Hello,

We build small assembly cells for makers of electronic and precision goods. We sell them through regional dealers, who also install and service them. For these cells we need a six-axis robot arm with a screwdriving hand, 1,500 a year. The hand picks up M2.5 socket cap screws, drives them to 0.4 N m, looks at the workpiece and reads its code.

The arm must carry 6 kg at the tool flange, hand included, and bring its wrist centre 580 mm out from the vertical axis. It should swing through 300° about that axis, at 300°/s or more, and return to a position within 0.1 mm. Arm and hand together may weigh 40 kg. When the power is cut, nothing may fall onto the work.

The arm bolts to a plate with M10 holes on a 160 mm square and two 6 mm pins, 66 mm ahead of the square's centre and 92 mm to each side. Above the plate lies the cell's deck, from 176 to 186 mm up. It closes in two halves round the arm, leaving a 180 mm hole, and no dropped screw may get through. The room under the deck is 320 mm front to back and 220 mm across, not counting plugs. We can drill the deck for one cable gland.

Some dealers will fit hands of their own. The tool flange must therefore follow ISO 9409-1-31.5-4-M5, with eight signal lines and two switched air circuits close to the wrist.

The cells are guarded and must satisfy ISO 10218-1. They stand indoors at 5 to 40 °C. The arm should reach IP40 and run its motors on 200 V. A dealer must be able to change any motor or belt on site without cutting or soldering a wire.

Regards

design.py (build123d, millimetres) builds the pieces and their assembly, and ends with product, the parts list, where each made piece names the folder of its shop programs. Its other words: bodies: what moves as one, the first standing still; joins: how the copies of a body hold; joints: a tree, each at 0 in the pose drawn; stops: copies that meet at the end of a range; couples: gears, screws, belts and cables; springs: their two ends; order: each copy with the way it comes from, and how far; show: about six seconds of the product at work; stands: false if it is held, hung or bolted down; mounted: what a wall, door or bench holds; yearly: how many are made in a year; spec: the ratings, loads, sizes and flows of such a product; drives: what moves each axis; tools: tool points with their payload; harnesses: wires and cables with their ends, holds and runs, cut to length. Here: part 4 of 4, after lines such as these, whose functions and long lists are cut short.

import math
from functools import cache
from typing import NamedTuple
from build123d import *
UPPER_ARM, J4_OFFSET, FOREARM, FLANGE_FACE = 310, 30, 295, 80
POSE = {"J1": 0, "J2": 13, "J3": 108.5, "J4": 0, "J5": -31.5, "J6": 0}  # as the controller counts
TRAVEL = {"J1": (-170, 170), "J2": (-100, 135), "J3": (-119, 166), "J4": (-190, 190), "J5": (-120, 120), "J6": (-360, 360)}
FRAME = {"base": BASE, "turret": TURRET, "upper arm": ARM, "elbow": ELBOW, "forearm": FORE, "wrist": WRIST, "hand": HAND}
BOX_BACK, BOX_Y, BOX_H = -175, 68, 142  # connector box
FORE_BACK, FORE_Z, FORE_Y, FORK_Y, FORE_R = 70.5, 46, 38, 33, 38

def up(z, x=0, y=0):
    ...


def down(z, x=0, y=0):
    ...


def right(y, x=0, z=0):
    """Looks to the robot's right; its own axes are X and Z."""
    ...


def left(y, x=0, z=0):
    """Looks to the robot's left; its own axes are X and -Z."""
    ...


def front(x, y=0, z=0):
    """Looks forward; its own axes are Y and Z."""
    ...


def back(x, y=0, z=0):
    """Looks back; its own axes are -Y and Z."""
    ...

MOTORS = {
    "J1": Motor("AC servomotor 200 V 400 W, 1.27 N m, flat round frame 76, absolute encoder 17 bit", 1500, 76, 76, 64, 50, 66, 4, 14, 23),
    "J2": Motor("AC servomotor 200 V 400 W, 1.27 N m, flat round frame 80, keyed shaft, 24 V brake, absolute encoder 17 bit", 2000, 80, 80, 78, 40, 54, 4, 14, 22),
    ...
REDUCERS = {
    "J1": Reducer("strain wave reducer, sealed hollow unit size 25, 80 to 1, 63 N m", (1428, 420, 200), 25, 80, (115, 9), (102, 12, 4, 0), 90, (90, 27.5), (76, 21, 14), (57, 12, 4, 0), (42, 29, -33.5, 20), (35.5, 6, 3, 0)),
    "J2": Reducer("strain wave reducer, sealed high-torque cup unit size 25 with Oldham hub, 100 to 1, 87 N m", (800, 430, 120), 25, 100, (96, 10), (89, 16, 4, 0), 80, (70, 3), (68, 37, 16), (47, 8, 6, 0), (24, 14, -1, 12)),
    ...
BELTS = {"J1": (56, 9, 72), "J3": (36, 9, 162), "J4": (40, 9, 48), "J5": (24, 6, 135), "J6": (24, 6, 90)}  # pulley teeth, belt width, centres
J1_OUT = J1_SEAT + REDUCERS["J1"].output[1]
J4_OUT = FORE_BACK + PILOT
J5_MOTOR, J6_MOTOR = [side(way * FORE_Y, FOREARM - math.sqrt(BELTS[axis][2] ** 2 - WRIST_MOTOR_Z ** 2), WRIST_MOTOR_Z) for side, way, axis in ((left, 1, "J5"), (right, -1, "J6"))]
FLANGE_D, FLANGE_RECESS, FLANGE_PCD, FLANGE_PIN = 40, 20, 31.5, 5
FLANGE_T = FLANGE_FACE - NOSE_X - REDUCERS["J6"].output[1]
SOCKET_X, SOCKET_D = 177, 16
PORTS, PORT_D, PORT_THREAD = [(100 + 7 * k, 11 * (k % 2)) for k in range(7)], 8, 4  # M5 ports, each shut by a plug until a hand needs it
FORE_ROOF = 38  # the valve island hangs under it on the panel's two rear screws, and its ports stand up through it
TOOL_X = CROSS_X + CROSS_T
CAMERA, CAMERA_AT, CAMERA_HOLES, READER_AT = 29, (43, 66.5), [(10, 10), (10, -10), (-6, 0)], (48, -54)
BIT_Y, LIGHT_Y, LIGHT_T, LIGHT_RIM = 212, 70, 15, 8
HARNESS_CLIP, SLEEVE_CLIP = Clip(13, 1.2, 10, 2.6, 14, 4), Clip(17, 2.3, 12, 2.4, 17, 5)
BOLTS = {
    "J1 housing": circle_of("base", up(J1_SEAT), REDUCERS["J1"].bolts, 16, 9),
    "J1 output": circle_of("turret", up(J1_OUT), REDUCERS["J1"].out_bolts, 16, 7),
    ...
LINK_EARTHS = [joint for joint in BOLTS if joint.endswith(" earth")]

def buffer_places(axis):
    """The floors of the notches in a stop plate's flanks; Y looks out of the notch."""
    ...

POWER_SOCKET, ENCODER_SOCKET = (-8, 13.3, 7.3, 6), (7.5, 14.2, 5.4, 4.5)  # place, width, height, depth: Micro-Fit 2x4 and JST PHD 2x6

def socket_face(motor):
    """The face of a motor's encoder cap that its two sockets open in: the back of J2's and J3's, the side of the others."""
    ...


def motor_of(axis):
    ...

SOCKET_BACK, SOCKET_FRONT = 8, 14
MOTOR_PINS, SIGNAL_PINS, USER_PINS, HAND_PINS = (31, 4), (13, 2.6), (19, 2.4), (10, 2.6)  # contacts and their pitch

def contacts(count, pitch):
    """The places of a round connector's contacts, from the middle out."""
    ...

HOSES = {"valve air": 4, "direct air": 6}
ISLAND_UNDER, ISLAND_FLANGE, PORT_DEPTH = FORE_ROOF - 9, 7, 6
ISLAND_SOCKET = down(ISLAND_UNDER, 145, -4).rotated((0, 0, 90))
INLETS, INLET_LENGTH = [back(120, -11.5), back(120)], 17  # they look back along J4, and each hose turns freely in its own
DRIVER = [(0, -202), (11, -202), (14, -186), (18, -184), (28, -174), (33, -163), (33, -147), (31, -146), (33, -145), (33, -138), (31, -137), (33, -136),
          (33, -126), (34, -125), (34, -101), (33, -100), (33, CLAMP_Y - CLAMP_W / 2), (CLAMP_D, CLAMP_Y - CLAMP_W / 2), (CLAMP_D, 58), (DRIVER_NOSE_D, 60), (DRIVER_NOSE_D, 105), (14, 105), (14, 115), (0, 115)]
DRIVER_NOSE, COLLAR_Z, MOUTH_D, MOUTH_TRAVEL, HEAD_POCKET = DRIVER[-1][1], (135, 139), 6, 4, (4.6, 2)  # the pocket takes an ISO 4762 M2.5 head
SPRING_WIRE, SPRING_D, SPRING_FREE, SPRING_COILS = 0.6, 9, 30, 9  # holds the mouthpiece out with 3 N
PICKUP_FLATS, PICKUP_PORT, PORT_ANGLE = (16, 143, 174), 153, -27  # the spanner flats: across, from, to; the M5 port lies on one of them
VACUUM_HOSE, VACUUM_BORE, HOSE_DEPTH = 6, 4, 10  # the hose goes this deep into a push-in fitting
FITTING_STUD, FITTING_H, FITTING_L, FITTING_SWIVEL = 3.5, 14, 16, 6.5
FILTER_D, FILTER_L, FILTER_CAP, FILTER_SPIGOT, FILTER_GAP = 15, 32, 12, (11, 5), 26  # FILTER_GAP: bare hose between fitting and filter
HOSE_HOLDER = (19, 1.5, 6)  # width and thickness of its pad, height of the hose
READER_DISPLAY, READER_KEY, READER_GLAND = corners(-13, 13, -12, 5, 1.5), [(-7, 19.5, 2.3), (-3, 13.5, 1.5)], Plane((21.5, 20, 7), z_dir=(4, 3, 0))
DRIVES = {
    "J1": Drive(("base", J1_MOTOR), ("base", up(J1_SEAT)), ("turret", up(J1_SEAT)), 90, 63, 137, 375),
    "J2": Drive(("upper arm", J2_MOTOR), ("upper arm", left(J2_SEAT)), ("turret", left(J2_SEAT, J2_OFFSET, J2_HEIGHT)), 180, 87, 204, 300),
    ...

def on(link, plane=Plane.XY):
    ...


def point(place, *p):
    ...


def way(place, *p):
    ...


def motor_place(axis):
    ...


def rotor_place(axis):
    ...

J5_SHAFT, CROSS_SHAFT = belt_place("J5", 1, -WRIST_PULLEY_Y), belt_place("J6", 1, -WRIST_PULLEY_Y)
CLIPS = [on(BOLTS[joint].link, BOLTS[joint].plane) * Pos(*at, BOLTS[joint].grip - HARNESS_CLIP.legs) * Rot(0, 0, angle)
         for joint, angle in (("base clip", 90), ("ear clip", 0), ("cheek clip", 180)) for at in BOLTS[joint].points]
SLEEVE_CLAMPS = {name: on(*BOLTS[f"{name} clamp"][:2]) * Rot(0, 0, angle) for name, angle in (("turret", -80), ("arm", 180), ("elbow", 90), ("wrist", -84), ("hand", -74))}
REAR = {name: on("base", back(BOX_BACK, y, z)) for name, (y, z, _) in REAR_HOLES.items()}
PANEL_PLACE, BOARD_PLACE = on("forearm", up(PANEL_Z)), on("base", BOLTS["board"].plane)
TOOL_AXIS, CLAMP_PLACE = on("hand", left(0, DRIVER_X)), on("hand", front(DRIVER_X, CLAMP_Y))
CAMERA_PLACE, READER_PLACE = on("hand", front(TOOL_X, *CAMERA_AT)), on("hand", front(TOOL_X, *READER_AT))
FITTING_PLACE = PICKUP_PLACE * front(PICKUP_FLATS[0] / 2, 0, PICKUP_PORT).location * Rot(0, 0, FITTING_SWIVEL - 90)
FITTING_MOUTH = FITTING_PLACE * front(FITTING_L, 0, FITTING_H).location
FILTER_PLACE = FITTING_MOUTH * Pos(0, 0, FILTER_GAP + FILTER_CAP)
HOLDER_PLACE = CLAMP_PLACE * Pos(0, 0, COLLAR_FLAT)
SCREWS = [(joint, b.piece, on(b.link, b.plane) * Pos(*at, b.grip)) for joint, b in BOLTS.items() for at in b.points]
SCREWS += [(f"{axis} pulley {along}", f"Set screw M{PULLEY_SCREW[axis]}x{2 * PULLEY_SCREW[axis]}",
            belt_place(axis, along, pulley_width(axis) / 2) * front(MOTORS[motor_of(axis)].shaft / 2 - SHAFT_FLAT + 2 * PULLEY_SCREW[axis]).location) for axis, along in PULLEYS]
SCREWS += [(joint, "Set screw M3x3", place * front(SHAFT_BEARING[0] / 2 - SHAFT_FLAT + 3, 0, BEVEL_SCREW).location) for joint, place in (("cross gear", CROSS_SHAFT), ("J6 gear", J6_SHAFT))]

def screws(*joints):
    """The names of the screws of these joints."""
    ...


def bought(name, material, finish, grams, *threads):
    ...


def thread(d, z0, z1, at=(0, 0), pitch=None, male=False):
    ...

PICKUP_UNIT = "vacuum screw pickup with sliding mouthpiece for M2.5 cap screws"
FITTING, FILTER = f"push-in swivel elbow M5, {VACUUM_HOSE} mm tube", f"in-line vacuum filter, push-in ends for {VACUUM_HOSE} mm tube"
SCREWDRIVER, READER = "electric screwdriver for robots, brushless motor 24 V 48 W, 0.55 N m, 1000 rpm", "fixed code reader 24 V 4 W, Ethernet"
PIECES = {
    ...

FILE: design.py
    **{name: {**bought(f"round panel connector M16, {count} {kind}, 125 V 3 A", "brass", "nickel", 16, thread(SOCKET_D, 0, SOCKET_FRONT, pitch=1, male=True)), "inside": "black plastic"}
       for name, (count, _), kind in (("Signal socket", SIGNAL_PINS, "solder contacts"), ("User socket", USER_PINS, "solder contacts"), ("Hand socket", HAND_PINS, "contacts on a rear header"))},
    "Socket nut": bought("panel nut M16x1", "brass", "nickel", 4, thread(SOCKET_D, 0, 4, pitch=1)),
    **{f"{name.capitalize()} union": bought(f"push-in bulkhead union, {d} mm tube, 10 bar", "brass", "nickel", 14, thread(12, 0, 10, pitch=1, male=True)) for name, d in HOSES.items()},
    "Air union nut": bought("panel nut M12x1", "brass", "nickel", 2, thread(12, 0, 4, pitch=1)),
    "Port plug": bought("blanking plug M5 with sealing ring, hexagon socket, 10 bar", "brass", "nickel", 2, thread(5, 0, -PORT_THREAD, male=True)),
    "Valve island": bought("valve island, three 5/2 double-solenoid valves 24 V 0.5 W and one through port, rotary push-in inlets", "aluminium", "grey plastic", 110,
                           *[thread(5, FORE_Z, FORE_Z - PORT_DEPTH, at) for at in PORTS], *[thread(BOLTS["island"].m, FORE_ROOF, FORE_ROOF - ISLAND_FLANGE, at) for at in BOLTS["island"].points]),
    "Screwdriver": bought(SCREWDRIVER, "PA6-GF30", "#1b1b1d plastic", 370, thread(14, 105, 115, pitch=1, male=True)),
    "Screwdriver spindle": bought(SCREWDRIVER, "steel", "ground steel", 20),
    "Vacuum pickup": bought(PICKUP_UNIT, "stainless steel", "stainless steel", 80, thread(14, 105, DRIVER_NOSE + 1, pitch=1),
                            {**thread(5, 0, 0), "from": [PICKUP_FLATS[0] / 2, 0, PICKUP_PORT], "to": [PICKUP_FLATS[0] / 2 - FITTING_STUD, 0, PICKUP_PORT]}),
    "Pickup nose clip": bought(PICKUP_UNIT, "acetal (POM)", "#5b87ad plastic", 1),
    "Fitting stud": bought(FITTING, "brass", "nickel", 3, thread(5, 0, -FITTING_STUD, male=True)),
    "Fitting elbow": bought(FITTING, "PBT-GF30", "black plastic", 2),
    "Fitting collar": bought(FITTING, "acetal (POM)", "#d3202a plastic", 0.3),
    "Vacuum tube": bought(f"nylon tube {VACUUM_HOSE} x {VACUUM_BORE}, cut {FILTER_GAP + 2 * HOSE_DEPTH} long", "PA6", "black plastic", 0.8),
    "Hose holder": {**bought(f"self-adhesive nylon clip for {VACUUM_HOSE} mm hose, pad {HOSE_HOLDER[0]} x {HOSE_HOLDER[0]}", "PA6", "white plastic", 1), "flexible": True},
    "Mouthpiece": bought(PICKUP_UNIT, "stainless steel", "stainless steel", 17),
    "Mouthpiece spring": bought(f"compression spring, wire {SPRING_WIRE}, outside {SPRING_D}, free length {SPRING_FREE}, {SPRING_COILS} coils", "spring steel", "stainless steel", 0.5),
    "Vacuum filter": bought(FILTER, "PC", "#2f86b0 plastic", 5, *[thread(FILTER_SPIGOT[0], z, abs(z - FILTER_SPIGOT[1]), pitch=0.75) for z in (0, FILTER_L)]),
    "Vacuum filter cap": bought(FILTER, "PBT-GF30", "#dcdad6 plastic", 2.5, thread(FILTER_SPIGOT[0], 0, -FILTER_SPIGOT[1], pitch=0.75, male=True)),
    "Camera": bought("machine vision camera 29 x 29 with lens, 12 V 3 W", "aluminium", "black paint", 110, *[thread(3, 0, BOLTS["camera"].depth, at) for at in CAMERA_HOLES]),
    "Ring light": bought("LED ring light 60 x 60, 24 V 3 W", "aluminium", "black paint", 80),
    **{name: bought(READER, "aluminium", finish, grams, *[thread(3, 0, BOLTS["reader"].depth, at) for at in BOLTS["reader"].points if side * at[1] > 0])
       for name, finish, grams, side in (("Code reader", "#f0cf1c paint", 60, -1), ("Code reader back", "black paint", 48, 1))},
    "Code reader display": bought(READER, "PC", "black plastic", 1),
    "Code reader key": bought(READER, "PC", "black plastic", 0.3),
    "Code reader hood": bought(READER, "PC", "black plastic", 20),
}


def copies(*names):
    """Base gives Base-1; ("Port plug", 1, 2) gives those numbers."""
    return [f"{name[0]}-{k}" for name in [(n, 1) if isinstance(n, str) else n for n in names] for k in name[1:]]


def own(axis, part):
    """The copy of a motor, rotor, motor plate or motor pulley that belongs to an axis."""
    return f"{motor_of(axis)} {part}-{1 if axis != 'J6' else 3 if part == 'pulley' else 2}"


def link_screws(link):
    return screws(*[joint for joint, b in BOLTS.items() if b.link == link and not joint.endswith((" pulley", " end"))])


J2_DOWELS, J3_DOWELS, PORT_PLUGS = ("Trunnion dowel", 1, 2, 3, 4), ("Trunnion dowel", 5, 6, 7, 8), ("Port plug", *range(1, len(PORTS) + 1))
READER_PARTS = copies("Code reader", "Code reader back", "Code reader display", ("Code reader key", 1, 2), "Code reader hood")
FITTING_PARTS, FILTER_PARTS = copies("Fitting stud", "Fitting elbow", "Fitting collar"), copies("Vacuum filter", ("Vacuum filter cap", 1, 2))
BODIES = {
    "base": copies("Base"),
    "turret": copies("Turret", "J1 disc", "J2 stop plate", "Sleeve clamp", "J1 guide tube", "J1 reducer output", "J2 reducer output", "J2 hub", "J2 bearing outer", "Zero plate", "Right shoulder cover",
                     "Left shoulder cover", ("Harness clip", 2), ("J2 buffer", 1, 2)) + link_screws("turret"),
    "upper arm": copies("Upper arm", "Support arm", "J2 reducer", "J2 adapter", "O-ring", "J2 motor", "J2 trunnion", "J2 bearing inner", "J3 reducer", "J3 motor", "J3 motor plate",
                        "J3 belt", "J3 bearing outer", "Right arm cover", "Left arm cover", ("Harness clip", 3), "Arm dowel", "Arm diamond pin", "J3 stop plate", ("Sleeve clamp", 2),
                        ("J3 buffer", 1, 2), J2_DOWELS) + link_screws("upper arm"),
    "elbow": copies("Elbow housing", "J3 reducer output", "J3 trunnion", "J3 bearing inner", "J4 reducer", "J4 motor", "J4 motor plate", "J4 belt", "Elbow cover", "J3 washer ring", J3_DOWELS,
                    "Elbow stay", ("Stay spacer", 1, 2), "Stay pillar", ("Sleeve clamp", 3)) + link_screws("elbow"),
    "forearm": copies("Forearm", "J4 reducer output", "J4 guide tube", "J5 reducer", "J5 holder", "J6 holder", "J5 bearing inner", ("Shaft bearing outer", 1, 2, 3), ("Wrist motor", 1, 2),
                      ("Wrist motor plate", 1, 2), "J5 belt", "J6 belt", "Port panel", "Valve island", PORT_PLUGS, "Hand socket", ("Socket nut", 2),
                      ("Forearm cover", 1, 2), "Throat plug") + link_screws("forearm"),
    "wrist": copies("Wrist housing", "J5 reducer output", "J5 bearing outer", ("Shaft bearing outer", 4, 5), "J6 reducer", "J5 washer ring", "Tail bearing outer",
                    "Wrist stay", ("Sleeve clamp", 4)) + link_screws("wrist"),
    "hand": copies("Tool flange", "J6 reducer output", "Hand adapter", "Dowel", "Tool bracket", "Cross plate", "Nose steady", "Clamp saddle", "Clamp cap", "Hose holder", "Screwdriver", "Vacuum pickup",
                   "Pickup nose clip", "Vacuum tube", "Camera", "Ring light", "Mouthpiece spring", ("Sleeve clamp", 5)) + READER_PARTS + FITTING_PARTS + FILTER_PARTS + link_screws("hand"),
    "mouthpiece": copies("Mouthpiece"),
    "bit": copies("Screwdriver spindle"),
    "J1 input": copies("J1 wave generator", "J1 ring pulley") + screws("J1 pulley"),
    "J2 input": copies("J2 wave generator", "J2 rotor", "J2 key") + screws("J2 end"),
    "J3 input": copies("J3 wave generator", ("J3 pulley", 2)) + screws("J3 pulley 1"),
    "J4 input": copies("J4 wave generator", "J4 ring pulley") + screws("J4 pulley"),
    "J5 input": copies("J5 wave generator", "J5 shaft", "Shaft bearing inner", ("Wrist pulley", 2), "Tail bearing inner", "Tail washer") + screws("J5 pulley 1", "J5 end"),
    "J6 input": copies("J6 wave generator", "J6 shaft", ("Shaft bearing inner", 4, 5), ("Mitre gear", 2), ("Gear shim", 2)) + screws("J6 gear", "J6 end"),
    "J6 cross shaft": copies("J6 cross shaft", ("Shaft bearing inner", 2, 3), "Mitre gear", "Gear shim", ("Wrist pulley", 4)) + screws("cross gear", "J6 pulley 1"),
    **{f"{axis} rotor": [own(axis, "rotor"), own(axis, "pulley")] + screws(f"{axis} pulley 0") for axis in BELTS},
}
JOINS = [[f"{a}-1", f"{b}-1", how] for a, b, how in (
    ("Throat plug", "Forearm", "press"), ("Dowel", "Hand adapter", "press"), ("Screwdriver", "Clamp cap", "clamp"),
    ("J2 bearing outer", "Turret", "press"), ("J3 bearing outer", "Support arm", "press"), ("J5 bearing outer", "Wrist housing", "press"),
    ("Deck ring", "Base", "press"),  # it is stretched on
    ("Hose holder", "Clamp cap", "glue"),
    ("Vacuum tube", "Fitting elbow", "press"), ("Vacuum tube", "Vacuum filter cap", "press"))]  # the claws of the push-in ends grip it
JOINS += [[f"Shaft bearing inner-{k}", f"{seat}-1", "press"] for k, seat in enumerate(["J5 shaft"] + 2 * ["J6 cross shaft"] + 2 * ["J6 shaft"], 1)]
JOINS += [[f"Shaft bearing outer-{k}", f"{seat}-1", "glue"] for k, seat in ((1, "J5 holder"), (2, "J6 holder"), (4, "Wrist housing"))]  # retaining compound
JOINS += [[dowel, f"{seat}-1", "press"] for dowels, seat in (("Arm dowel", "Upper arm"), ("Arm diamond pin", "Upper arm"), (J2_DOWELS, "Support arm"), (J3_DOWELS, "Elbow housing")) for dowel in copies(dowels)]
JOINS += [[f"{pad}-{k}", f"{seat}-1", "glue"] for pad, seat in (("Stop pad", "Stop block"), ("Stop pad", "Base"), ("J2 buffer", "J2 stop plate"), ("J3 buffer", "J3 stop plate")) for k in (1, 2)]
JOINS += [[clinched, "Connector plate-1", "press"] for clinched in copies(("Standoff", 1, 2, 3, 4), ("Clinch nut", 1, 2))]  # they are clinched


def hinge(name, carrier, moves, place, **more):
    return {"name": name, "type": "hinge", "on": carrier, "moves": moves, "at": point(place), "axis": way(place), **more}


LINKS = list(FRAME)
JOINTS = [hinge(axis, LINKS[k], LINKS[k + 1], on(LINKS[k + 1], face), range=[end - POSE[axis] for end in TRAVEL[axis]])
          for k, (axis, face) in enumerate(zip(POSE, (up(J1_OUT), left(0), left(0), front(J4_OUT), left(0), front(-FLANGE_T))))]
JOINTS += [hinge(f"{axis} input", drive.housing[0], f"{axis} input", on(*drive.housing)) for axis, drive in DRIVES.items()]
JOINTS += [hinge(f"{axis} rotor", DRIVES[axis].motor[0], f"{axis} rotor", rotor_place(axis)) for axis in BELTS]
JOINTS += [hinge("J6 cross shaft", "wrist", "J6 cross shaft", CROSS_SHAFT),  # it runs in the forearm on J5's axis, and its turns are counted from the wrist
           hinge("bit", "hand", "bit", TOOL_AXIS),
           {"name": "mouthpiece", "type": "slide", "on": "hand", "moves": "mouthpiece", "at": point(TOOL_AXIS, 0, 0, PICKUP_PORT), "axis": way(TOOL_AXIS, 0, 0, -1), "range": [0, MOUTH_TRAVEL]}]
SENSE = {"J1": -1, "J2": 1, "J3": 1, "J4": -1, "J5": 1, "J6": -1}  # an output turns against its wave generator
DRIVEN = {"J1": "J1 ring pulley-1", "J3": "J3 pulley-2", "J4": "J4 ring pulley-1", "J5": "Wrist pulley-2", "J6": "Wrist pulley-4"}
COUPLES = [{"follows": f"{axis} input", "drive": axis, "ratio": SENSE[axis] * r.ratio, "between": copies(f"{axis} wave generator", f"{axis} reducer" + " output" * (axis != "J2")), "unit": True}
           for axis, r in REDUCERS.items()]
COUPLES += [{"follows": "J6 cross shaft", "drive": "J6 input", "ratio": -1, "between": copies(("Mitre gear", 1, 2))}]
COUPLES += [{"follows": f"{axis} rotor", "drive": "J6 cross shaft" if axis == "J6" else f"{axis} input", "between": [own(axis, "pulley"), DRIVEN[axis]], "belt": f"{axis} belt-1"} for axis in BELTS]


# ---------------------------------------------------------------- order of assembly
def put(names, link, *moves):
    """Copies that come to their place along these moves, which are given from the place outward in a link's frame."""
    names = copies(names) if isinstance(names, str) and names[0] != "@" else [names] if isinstance(names, str) else names
    if len(moves) > 1:
        return {"put": names, "path": [way(link, *move) for move in moves]}
    return {"put": names, **({"from": way(link, *Vector(moves[0]).normalized()), "travel": math.hypot(*moves[0])} if moves else {})}


def fasten(*joints):
    return [put(screws(joint), on(BOLTS[joint].link, BOLTS[joint].plane), (0, 0, BOLTS[joint].length + 2)) if joint in BOLTS else
            put(screws(joint), next(place for name, _, place in SCREWS if name == joint), (0, 0, 25)) for joint in joints]


def group(name, first, *steps):
    return {"group": name, "steps": [put(first, None), *steps]}


def reducer(axis):
    return copies(f"{axis} reducer", f"{axis} reducer output", f"{axis} wave generator")


def bearing(name, k=1):
    return copies((f"{name} bearing outer", k), (f"{name} bearing inner", k))


def belt_drive(axis, *moves):
    """A motor gets its plate and pulley on the bench, goes in, and slides to tighten its belt."""
    face = on(*DRIVES[axis].motor)
    return [group(f"{axis} motor", [own(axis, "motor"), own(axis, "rotor")], put([own(axis, "motor plate")], face, (0, 0, 30)), *fasten(f"{axis} motor"),
                  put([own(axis, "pulley")], face, (0, 0, 30)), *fasten(f"{axis} pulley 0", *["forearm post"] * (axis == "J6"))),
            put(f"@{axis} motor", DRIVES[axis].motor[0], *moves),
            {"put": copies(f"{axis} belt"), "in_place": "wound"},  # the endless belt is bent over its pulleys while the motor is still loose
            *fasten(f"{axis} plate")]


def support_side(axis, link):
    """The reducer holds the link already, so the trunnion finds its place in the bearing and is screwed tight there."""
    plate = on(link, BOLTS[f"{axis} stop"].plane)
    return [put(bearing(axis), link, (0, -15, 0)), put(f"{axis} trunnion", link, (0, -30, 0)), *fasten(f"{axis} trunnion"),
            group(f"{axis} stop", f"{axis} stop plate", *[put([f"{axis} buffer-{k}"], plate * place, (0, 10, 0)) for k, place in enumerate(buffer_places(axis), 1)]),
            put(f"@{axis} stop", link, (0, -15, 0)), *fasten(f"{axis} stop")]


ORDER = [
    put("Base", None), put("Deck ring", "base", (0, 0, 15)),
    group("stop", "Stop block", put("Stop pad", "base", (-10, 0, 0)), put(["Stop pad-2"], "base", (10, 0, 0))), put("@stop", "base", (0, 0, 50)),
    put(reducer("J1"), "base", (0, 0, 70)), *fasten("J1 housing"),
    group("disc", "J1 disc", put("J1 guide tube", "turret", (0, 0, 90)), *fasten("J1 tube")), put("@disc", "base", (0, 0, 90)), *fasten("J1 output"),
    put("Turret", "base", (0, 0, 20)), put(screws("turret"), "base", (0, 0, -200)), put("Zero plate", "turret", (0, 0, 150)), *fasten("zero pad"),
    put("J1 ring pulley", "base", (0, 0, -130)), *fasten("J1 pulley"), *belt_drive("J1", (0, 0, -130)),
    group("upper arm", "Upper arm", put(copies("Arm dowel", "Arm diamond pin"), "upper arm", (0, -20, 0)), put("Support arm", "upper arm", (0, -25, 0)), *fasten("support barrel", "support neck")),
    group("J2 drive", "J2 adapter", put(copies("J2 motor", "J2 rotor"), "upper arm", (0, -30, 0)), *fasten("J2 motor"), put("O-ring", "upper arm", (0, 20, 0)),
          put("J2 key", "upper arm", (5, 0, 0), (0, 20, 0)), put(reducer("J2"), "upper arm", (0, 30, 0)), put(screws("J2 end"), "upper arm", (0, 40, 0)), *fasten("J2 access")),
    put("@upper arm", "upper arm", (0, 0, 140)), put("@J2 drive", "upper arm", (0, 130, 0)), put(screws("J2 housing"), "upper arm", (0, 50, 0)),
    put("J2 hub", "turret", (0, 20, 0)), *fasten("J2 hub", "J2 output"), put(copies(J2_DOWELS), "upper arm", (0, -30, 0)), *support_side("J2", "turret"),
    put("Elbow housing", "upper arm", (0, 0, 140)), put(reducer("J3"), "upper arm", (0, 50, 0)), *fasten("J3 housing"),
    put("J3 washer ring", "elbow", (0, -130, 0)), put(screws("J3 output"), "elbow", (0, -150, 0)),
    put(copies(J3_DOWELS), "elbow", (0, -35, 0)), *support_side("J3", "upper arm"),
    put([DRIVEN["J3"]], "upper arm", (0, 20, 0)), *fasten("J3 pulley 1"), *belt_drive("J3", (0, 120, 0)),
    put(reducer("J4"), "elbow", (60, 0, 0)), *fasten("J4 housing"), put("J4 ring pulley", "elbow", (-90, 0, 0)), *fasten("J4 pulley"), *belt_drive("J4", (-90, 0, 0)),
    put("Forearm", "forearm", (20, 0, 0)), put("J4 guide tube", "forearm", (260, 0, 0)), put(screws("J4 output"), "forearm", (200, 0, 0)), put("Throat plug", "forearm", (30, 0, 0)),
    group("J6 shaft", "J6 shaft", put(bearing("Shaft", 4), "wrist", (-20, 0, 0)), put(bearing("Shaft", 5), "wrist", (25, 0, 0))),
    group("wrist", reducer("J5"), put(bearing("Tail"), "wrist", (0, -10, 0)), put("Wrist housing", "wrist", (0, -20, 0)), put("J5 washer ring", "wrist", (0, -50, 0)), *fasten("J5 output"),
          put("@J6 shaft", "wrist", (45, 0, 0)), put(["Gear shim-2"], "wrist", (-12, 0, 0), (0, -50, 0)), put(["Mitre gear-2"], "wrist", (-11, 0, 0), (0, -50, 0)),
          *fasten("J6 gear"), put(reducer("J6"), "wrist", (20, 0, 0)), *fasten("J6 housing"),
          put(screws("J6 end"), "wrist", (25, 0, 0)), *fasten("J6 access"), put("Tool flange", "wrist", (10, 0, 0)), *fasten("J6 output"), put(bearing("J5"), "wrist", (0, -12, 0))),
    group("J5 input", "J5 holder", put(bearing("Shaft", 1), "forearm", (0, -15, 0)), put("J5 shaft", "forearm", (0, -25, 0))),
    group("J6 input", "J6 holder", put(bearing("Shaft", 2), "forearm", (0, 30, 0)), put("J6 cross shaft", "forearm", (0, 40, 0)), put(bearing("Shaft", 3), "forearm", (0, 20, 0)),
          put("Gear shim", "forearm", (0, 15, 0)), put("Mitre gear", "forearm", (0, 15, 0)), *fasten("cross gear")),
    put("@wrist", "forearm", (90, 0, 0)), put("@J5 input", "forearm", (0, 25, 0)), *fasten("J5 holder"), put("Tail washer", "forearm", (0, -60, 0)), put(screws("J5 end"), "forearm", (0, -65, 0)),
    put("@J6 input", "forearm", (0, -40, 0)), *fasten("J6 holder", "J5 housing"),  # both holders centre the wrist before its reducer is screwed to the cheek
    put([DRIVEN["J5"]], "forearm", (0, 15, 0)), put([DRIVEN["J6"]], "forearm", (0, -15, 0)), *fasten("J5 pulley 1", "J6 pulley 1"),
    group("panel", "Port panel", put("Hand socket", "forearm", (0, 0, -20)), put(["Socket nut-2"], "forearm", (0, 0, 15))),
    put("Valve island", "forearm", (0, 0, -20), (0, -70, 0)), put("@panel", "forearm", (0, 0, 15)), *fasten("panel", "island", "elbow post"), put(copies(PORT_PLUGS), "forearm", (0, 0, 10)),
    put("Harness clip", "base", (0, 0, -45)), put(copies(("Harness clip", 2, 3)), "turret", (0, -10, 0)), *fasten("base clip", "ear clip", "cheek clip", *LINK_EARTHS),
    group("connector plate", "Connector plate", put(copies(("Standoff", 1, 2, 3, 4)), "base", (-25, 0, 0)), put(copies(("Clinch nut", 1, 2)), "base", (20, 0, 0)),
          put("Battery board", "base", (20, 0, 0)), *fasten("board", "earth"),
          put(copies("Motor socket", "Signal socket", "User socket", "Valve air union", "Direct air union"), "base", (20, 0, 0)),
          put(copies("Motor socket nut", ("Socket nut", 1, 3), ("Air union nut", 1, 2), "Earth nut"), "base", (-20, 0, 0))),
    put("@connector plate", "base", (-40, 0, 0)), put("Cell hatch", "base", (-20, 0, 0)), *fasten("rear plate", "hatch"),
    *belt_drive("J6", (0, -75, 0)), *belt_drive("J5", (0, 75, 0)),
    put("Floor cover", "base", (0, 0, -10)), put("Elbow cover", "elbow", (-45, 0, 0)),
    put(copies("Right shoulder cover", "Right arm cover", "Forearm cover"), "turret", (0, -30, 0)), put(copies("Left shoulder cover", "Left arm cover", ("Forearm cover", 2)), "turret", (0, 30, 0)),
    *fasten("floor", *[joint for joint in BOLTS if "cover" in joint or "plug" in joint]),
    put("Wrist stay", "wrist", (0, 20, 0)), *fasten("wrist stay"),
    group("adapter", "Hand adapter", put("Dowel", "hand", (15, 0, 0))), put("@adapter", "hand", (25, 0, 0)),
    group("cross plate", "Cross plate", put("Camera", "hand", (10, 0, 0)), *fasten("camera"), put(READER_PARTS, "hand", (10, 0, 0)), *fasten("reader"),
          put("Ring light", "hand", (0, 20, 0)), *fasten("light")),
    group("bracket", "Tool bracket", put("Nose steady", "hand", (15, 0, 0)), *fasten("steady"), put("@cross plate", "hand", (15, 0, 0)), *fasten("cross plate")),
    put("@bracket", "hand", (15, 0, 0)), *fasten("bracket"), put("Clamp saddle", "hand", (30, 0, 0)), *fasten("saddle"),
    put(copies("Screwdriver", "Screwdriver spindle"), "hand", (0, -240, 0)),
    put("Clamp cap", "hand", (25, 0, 0)), *fasten("clamp"), put("Hose holder", "hand", (15, 0, 0)),
    put("Mouthpiece spring", "hand", (0, 100, 0)), put(copies("Vacuum pickup", "Pickup nose clip", "Mouthpiece"), "hand", (0, 110, 0)),
    put(FITTING_PARTS, FITTING_PLACE, (0, 0, 10)), put("Vacuum tube", FITTING_MOUTH, (0, 0, 16)), put(FILTER_PARTS, FITTING_MOUTH, (0, 0, 12)),
    group("elbow stay", "Elbow stay", put("Stay pillar", "elbow", (0, 10, 0)), *fasten("pillar")),
    put(copies(("Stay spacer", 1, 2)), "elbow", (0, 20, 0)), put("@elbow stay", "elbow", (0, 20, 0)), *fasten("elbow stay"),
    *[step for k, (name, place) in enumerate(SLEEVE_CLAMPS.items(), 1) for step in (put([f"Sleeve clamp-{k}"], place, (0, 0, 20)), *fasten(f"{name} clamp"))],
]


# ---------------------------------------------------------------- wiring
# The arm works in a guarded cell. The controller's cabinet holds the mains fuses and the supplies.
# Through the motor socket: six three-phase outputs of its servo amplifiers, 200 V: J1, J2 2.6 A (7.8 peak), J3 1.6 A, J4 0.9 A, J5, J6 0.8 A,
#   each on three twisted wires with an earth wire of their size; and five AWG18 earth wires, each to a screw of its own on base, turret, upper arm, elbow and forearm (0.04 ohm at most).
# Through the signal socket: 24 V to release the brakes of J2 to J4, 0.35 A each; the cabinet's stop circuit cuts the amplifiers and this rail, and the springs close the brakes;
#   5 V 0.5 A and one RS-485 pair, which pass the battery board and go on from encoder to encoder; three fused AA cells keep the turn counts.
#   A 120 ohm resistor across the spare contacts of J6's plug ends the pair
# Through the user socket: ten signal lines of 1 A to the forearm's socket, and 24 V for the six valve coils. A 4 mm hose feeds the valves, a 6 mm one the through port.
# The harness is soldered to its sockets and tested on the bench, greased, and threaded from the base up: every plug passes every bore.
# Across the joints it is loose fine-stranded PTFE wires in a braided sleeve, which bear 2000 degrees a metre and more; only the thin encoder pair is screened.
# It rises on J1's axis from a loop in the base and passes J2 and J3 in long bows; at J4 the wires twist over the 460 mm between two ties, and the hoses turn in the valve island's rotary inlets.
# The hand's screwdriver, camera, light and reader take their 24 and 12 V and their signals from the cell, through the sleeve outside the arm.
PHASES = {"J1": (22, 2.6), "J2": (22, 2.6), "J3": (24, 1.6), "J4": (26, 0.9), "J5": (26, 0.8), "J6": (26, 0.8)}  # AWG, amps
ENCODER_AMPS = 0.08
BRANCHES = {  # free lengths
    "cabinet": {"earth": 82, "J1 power": 110},
    "rear": {"cabinet": 115, "signal": 90, "user": 80, "valve air": 80, "direct air": 72, "hub": 52},
    "hub": {"bus in": 33, "bus out": 34, "J1 encoder": 70},
    "ear": {"turret earth": 60},
    "neck": {"J2 power": 140, "J2 encoder": 140, "J3 power": 45, "J3 encoder": 42, "arm earth": 55},
    "elbow": {"J4 power": 80, "J4 encoder": 75, "elbow earth": 40},
    "hoses": {"valve air inlet": 35, "direct air inlet": 32, "forearm earth": 70},
    "forearm": {"J5 power": 50, "J5 encoder": 65, "J6 power": 72, "J6 encoder": 88, "valves": 75, "hand socket": 40},
}
COLOURS = "brown red orange yellow green blue violet grey white black".split()


def end(copy, by, place, **more):
    return {"on": copy, "by": by, "at": point(place), "out": way(place), "row": way(place, 1, 0, 0), **more}


def solder_end(copy, place, count, pitch):
    face = place * down(-SOCKET_BACK).location
    return end(copy, "solder", face, pins={str(k): point(face, *at, 0) for k, at in enumerate(contacts(count, pitch), 1)})


def hold(link, at, along, **more):
    return {"at": point(link, *at), "along": way(link, *along), **more}


def via(link, *points):
    return [point(link, *p) for p in points]


def bus_link(start, first, to, encoders, battery=True):
    """One stretch of the encoder bus, from contact first of an end to contact 1 of the next: supply wires and a screened pair."""
    supply = [("+5V", 0, "AWG24", "red", encoders * ENCODER_AMPS), ("GND", 1, "AWG24", "black", encoders * ENCODER_AMPS)] + [("VBAT", 5, "AWG28", "orange", 0.001)] * battery
    cores = [[net, str(first + k), str(1 + k), colour, 0.02] for k, (net, colour) in enumerate((("SD+", "blue"), ("SD-", "white"), ("SCREEN", "drain")), 2)]
    return ([[net, f"{start}.{first + k}", f"{to}.{1 + k}", f"{size} PTFE flex {colour}", amps] for net, k, size, colour, amps in supply],
            {"kind": "3x0.08 screened PTFE robot cable, twisted pair and drain", "d": 1.8, "from": start, "to": to, "cores": cores})

def arm_harness():
    ends = {"cabinet": solder_end("Motor socket-1", REAR["motor"], *MOTOR_PINS), "signal": solder_end("Signal socket-1", REAR["signal"], *SIGNAL_PINS),
            "user": solder_end("User socket-1", REAR["user"], *USER_PINS),
            "hand socket": end("Hand socket-1", "JST PHD 2x5", PANEL_PLACE * down(-SOCKET_BACK, SOCKET_X).location),
            "earth": {"on": screws("earth")[0], "by": "ring M4", "at": point("base", BOX_BACK, *BOLTS["earth"].points[0]), "out": way("base", 0, -0.5, 1), "row": way("base", 1, 0, 0)},
            "bus in": {"board": "Battery board-1", "ref": "J1"}, "bus out": {"board": "Battery board-1", "ref": "J2"},
            "valves": end("Valve island-1", "JST PHD 2x4", on("forearm", ISLAND_SOCKET))}
    for stud, out in zip(LINK_EARTHS, ((-1, 0), (-1, 0), (1, -0.3), (0, 1))):
        face = on(BOLTS[stud].link, BOLTS[stud].plane) * Pos(*BOLTS[stud].points[0])
        ends[stud] = end(screws(stud)[0], "ring M4", face, out=way(face, *out, 0), row=way(face), after=screws(stud)[0])
    wires, feed = bus_link("signal", 1, "bus in", len(PHASES), battery=False)
    cables, pins, brake_pins, source = [feed], iter(range(1, MOTOR_PINS[0] + 1)), iter(range(6, SIGNAL_PINS[0] + 1)), ("bus out", 1)
    for passed, (axis, (awg, amps)) in enumerate(PHASES.items()):
        face = motor_place(axis) * socket_face(MOTORS[motor_of(axis)]).location
        for plug, by, socket in (("power", "Micro-Fit 2x4", POWER_SOCKET), ("encoder", "JST PHD 2x6", ENCODER_SOCKET)):
            ends[f"{axis} {plug}"] = end(own(axis, "motor"), by, face * Pos(socket[0], 0), keyed="by the length of its branch, and a marker sleeve",
                                         **({"after": "J5 belt-1"} if motor_of(axis) == "Wrist" else {}))
        cores = [(f"{axis} {phase}", colour, amps) for phase, colour in zip("UVW", ("red", "white", "black"))] + [("PE", "green-yellow", 0)]
        wires += [[net, f"cabinet.{next(pins)}", f"{axis} power.{k}", f"AWG{awg} PTFE flex 600 V {colour}", load] for k, (net, colour, load) in enumerate(cores, 1)]
        if "brake" in MOTORS[motor_of(axis)].name:
            wires += [[f"{axis} brake{pole}", f"signal.{next(brake_pins)}", f"{axis} power.{k}", "AWG28 PTFE flex yellow", 0.35] for k, pole in ((5, "+"), (6, "-"))]
        supply, pair = bus_link(*source, f"{axis} encoder", len(PHASES) - passed)
        wires, cables, source = wires + supply, cables + [pair], (f"{axis} encoder", 7)
    wires += [["PE", f"cabinet.{next(pins)}", f"{stud}.1", "AWG18 PTFE flex green-yellow"] for stud in ("earth", *LINK_EARTHS)]
    wires += [[f"user {k}", f"user.{k}", f"hand socket.{k}", f"AWG28 PTFE flex {colour}", 1] for k, colour in enumerate(COLOURS, 1)]
    wires += [[f"coil {k}" if k < 7 else "+24V", f"user.{len(COLOURS) + k}", f"valves.{k}", f"AWG28 PTFE flex {COLOURS[k]}", 0.02 if k < 7 else 0.07] for k in range(1, 8)]
    for (name, d), inlet in zip(HOSES.items(), INLETS):
        ends[name] = end(f"{name.capitalize()} union-1", "fitting", REAR[name] * down(-SOCKET_BACK).location)
        ends[f"{name} inlet"] = end("Valve island-1", "fitting", on("forearm", inlet))
        cables.append({"kind": f"PU hose {d}x{d - 2}", "d": d, "from": name, "to": f"{name} inlet"})
    holds = {name: hold(place, HARNESS_CLIP.centre, (0, 1, 0), by=f"Harness clip-{k}", after=screws(f"{name} clip")[0]) for k, (name, place) in enumerate(zip(("base", "ear", "cheek"), CLIPS), 1)}
    holds |= {"hub": hold("base", (-118, -39, 81), (1, 0, -1.2)), "rear": hold("base", (-100, -49, 36), (1, 0, 0)),
              "neck": hold("upper arm", (-8, -50, 120), (0, -2, 3)),
              "elbow": hold("elbow", (-42, -36, 24), (-1, -0.2, 0.3), tie=screws("elbow post")[0]),
              "hoses": hold("forearm", (88, 0, 0), (1, 0, 0)),
              "forearm": hold("forearm", (J6_MOTOR.origin.X, -17, 26), (1, 0, 0), tie=screws("forearm post")[0], after="J5 belt-1")}
    crossings = [
        ["base", 545, *via("base", (45, -25, 27), (22, 8, 24), (0, 0, 55), (0, 0, 115)), *via("turret", (0, 0, 205), (2, -42, 230), (6, -88, 236)), "ear"],
        ["ear", 325, *via("turret", (14, -100, 325), (45, -98, 352)), *via("upper arm", (12, -70, -4), (-4, -52, 20), (-6, -46, 55)), "neck"],
        ["cheek", 254, *via("upper arm", (4, -99, 245), (2, -98, 292)), *via("elbow", (-2, -58, 3)), "elbow"],
        ["elbow", 266, *via("elbow", (-80, -22, 32), (-55, 2, J4_OFFSET), (0, 0, J4_OFFSET)), "hoses"]]
    runs = [
        *[{"via": crossing, "cover": "braid"} for crossing in crossings], ["rear", 103, "base"], ["neck", 76, "cheek"],
        ["hoses", 196, *via("forearm", (120, 10, 5), (142, 21, 20), (185, 22, 24), (222, 2, 24)), "forearm"],
        *[[start, length, name] for start, branches in BRANCHES.items() for name, length in branches.items()]]
    return {"name": "Arm", "after": screws("elbow post")[0], "ends": ends, "holds": holds, "runs": runs, "wires": wires, "cables": cables}


def tool_harness():
    ends = {"cell": {"by": "open", "at": point("base", -130, 215, 190), "out": way("base", -0.2, 0.7, 1)},  # it comes up through a gland in the cell's deck, and J1 draws on the loop
            "splice": {"by": "splice", "body": "hand", **hold("hand", (28, -14, 96), (0.15, -1, 0.3))},  # the screwdriver's power and signal cables go on as its own thick lead
            "screwdriver": end("Screwdriver-1", "lead", TOOL_AXIS * down(DRIVER[0][1]).location),
            "camera": end("Camera-1", "lead", CAMERA_PLACE * back(-23, 0, CAMERA / 2).location),
            "trigger": end("Camera-1", "lead", CAMERA_PLACE * back(-20, -7.5, CAMERA / 2 + 9).location),
            "light": end("Ring light-1", "lead", on("hand", right(LIGHT_Y, TOOL_X + 37, 84))),
            "reader": end("Code reader back-1", "lead", READER_PLACE * READER_GLAND.location),
            "vacuum": end("Vacuum filter cap-2", "fitting", FILTER_PLACE * Pos(0, 0, FILTER_L + FILTER_CAP))}
    holds = {name: hold(place, SLEEVE_CLIP.centre, (0, 1, 0), by=f"Sleeve clamp-{k}", after=screws(f"{name} clamp")[0]) for k, (name, place) in enumerate(SLEEVE_CLAMPS.items(), 1)}
    holds |= {"fork": hold("hand", (10, 22.5, 45), (0.15, -0.8, 0.55)), "cuff": hold("hand", (20, 6, 71), (0.35, -0.35, 0.9)),  # the camera's trigger lead leaves the sleeve first, the others at its end
              "collar": hold(HOLDER_PLACE, (0, 0, HOSE_HOLDER[2]), (1, 0, 0), by="Hose holder-1", after="Hose holder-1")}
    sleeve = [["cell", 770, *via("base", (-190, 275, 275), (-310, 230, 295), (-335, 100, 265), (-245, 5, 235), (-120, 15, 222)), "turret"],  # J1
              ["turret", 470, *via("turret", (-30, 135, 225), (30, 145, 310), (15, 130, 420)), "arm"],  # J2
              ["arm", 392, *via("elbow", (-80, 110, 20), (-40, 120, 60), (20, 125, 55)), "elbow"],  # J3
              ["elbow", 495, *via("elbow", (200, 160, 45), (235, 235, 35), (275, 190, 35), (280, 100, 45)), "wrist"],  # J4 and J5
              ["wrist", 540, *via("hand", (-25, 90, 25), (-45, 160, 10), (-60, 220, 30), (-35, 190, 70), (0, 100, 35)), "hand"],  # J6: a whole turn each way
              ["hand", 17, "fork", 33, "cuff"]]
    runs = [*[{"via": stretch, "cover": "braid"} for stretch in sleeve],
            ["cuff", 35, "splice", 286, *via("hand", (33, -60, 100), (42, -118, 86), (42, -171, 67), (42, -212, 45), (42, -236, 20)), "screwdriver"],
            ["fork", 80, *via("hand", (28, -2, 54)), "trigger"],
            ["cuff", 165, *via("hand", (30, -10, 102), (38, -36, 106), (43, -46, 84), (43, -24, 66)), "camera"],
            ["cuff", 110, *via("hand", (36, 8, 100), (58, 35, 95)), "light"],
            ["cuff", 248, *via("hand", (36, 8, 100), (58, 40, 96), (62, 63, 66), (48, 65, 34), (29, 76, 17), (26, 82, 2), (27, 82, -14), (32, 76, -27)), "reader"],
            ["cuff", 185, *via("hand", (36, -16, 96), (54, -32, 62), (62, -34, 26), (66, -22, 4)), "collar", 52, "vacuum"]]
    cables = [{"kind": f"black {cores} robot cable", "from": "cell", "to": name, "amps": amps} for name, cores, amps in (
        ("splice", "4x0.34", 2), ("splice", "8x0.14 screened", 0.1), ("camera", "8x0.14 screened", 0.1), ("trigger", "4x0.25", 0.3), ("light", "2x0.25", 0.13), ("reader", "8x0.14 screened", 0.2))]
    cables += [{"kind": "black 4x0.34 and 8x0.14 hybrid robot cable", "d": 8.5, "from": "splice", "to": "screwdriver", "amps": 2},
               {"kind": f"black PU hose {VACUUM_HOSE}x{VACUUM_BORE}", "d": VACUUM_HOSE, "from": "cell", "to": "vacuum"}]
    return {"name": "Tool", "after": screws("saddle")[0], "ends": ends, "holds": holds, "runs": runs, "cables": cables}


product = {
    "name": "VS six-axis arm with a screwdriving hand",
    "yearly": 1500,
    "pieces": PIECES,
    "bodies": BODIES,
    "joins": JOINS,
    "joints": JOINTS,
    "stops": [{"joint": "mouthpiece", "at": at, "between": copies("Mouthpiece", piece)} for at, piece in ((0, "Vacuum pickup"), (MOUTH_TRAVEL, "Screwdriver"))],
    "springs": [{"copy": "Mouthpiece spring-1", "from": ["hand", point(TOOL_AXIS, 0, 0, DRIVER_NOSE)], "to": ["mouthpiece", point(TOOL_AXIS, 0, 0, COLLAR_Z[0])]}],
    "couples": COUPLES,
    "drives": [{"joint": axis, "by": [own(axis, "motor"), own(axis, "rotor")], "rated": d.rated, "peak": d.peak, "speed": d.speed, "brake": "brake" in MOTORS[motor_of(axis)].name,
                **({"with": "J5"} if axis == "J6" else {})} for axis, d in DRIVES.items()] +
              [{"joint": "bit", "by": copies("Screwdriver", "Screwdriver spindle"), "rated": 0.3, "peak": 0.55, "speed": 6000}],
    "tools": [{"on": "Tool flange-1", "at": point("hand"), "payload_kg": 6}],
    "harnesses": [arm_harness(), tool_harness()],
    "order": ORDER,
    "show": [
        {"move": {"J1": -70, "J2": 10, "J3": -12, "J4": 0, "J5": 2, "J6": -90}, "seconds": 1.2},
        {"move": {"J2": 17, "J3": -10, "J5": -7}, "seconds": 0.5},
        {"move": {"J1": 0, "J2": -15, "J3": -10, "J4": 60, "J5": 50, "J6": -150}, "seconds": 1},
        {"move": {"J1": 105, "J2": 22, "J3": -30, "J4": 0, "J5": 8, "J6": -90}, "seconds": 1.2},
        {"move": {"J2": 28, "J3": -28, "J5": 0, "bit": 1440, "mouthpiece": MOUTH_TRAVEL}, "seconds": 1},
        {"move": {"J1": 0, "J2": 0, "J3": 0, "J4": 0, "J5": 0, "J6": 0, "mouthpiece": 0}, "seconds": 1.3},
    ],
    "spec": {"grams": 35000 + 1300, "volts": 200, "ip": 40, "mates": [["Tool flange-1", f"PCD {FLANGE_PCD}"], ["Base-1", "holes 160"]]},
    "stands": False,
    "mounted": ["Base-1"],
}
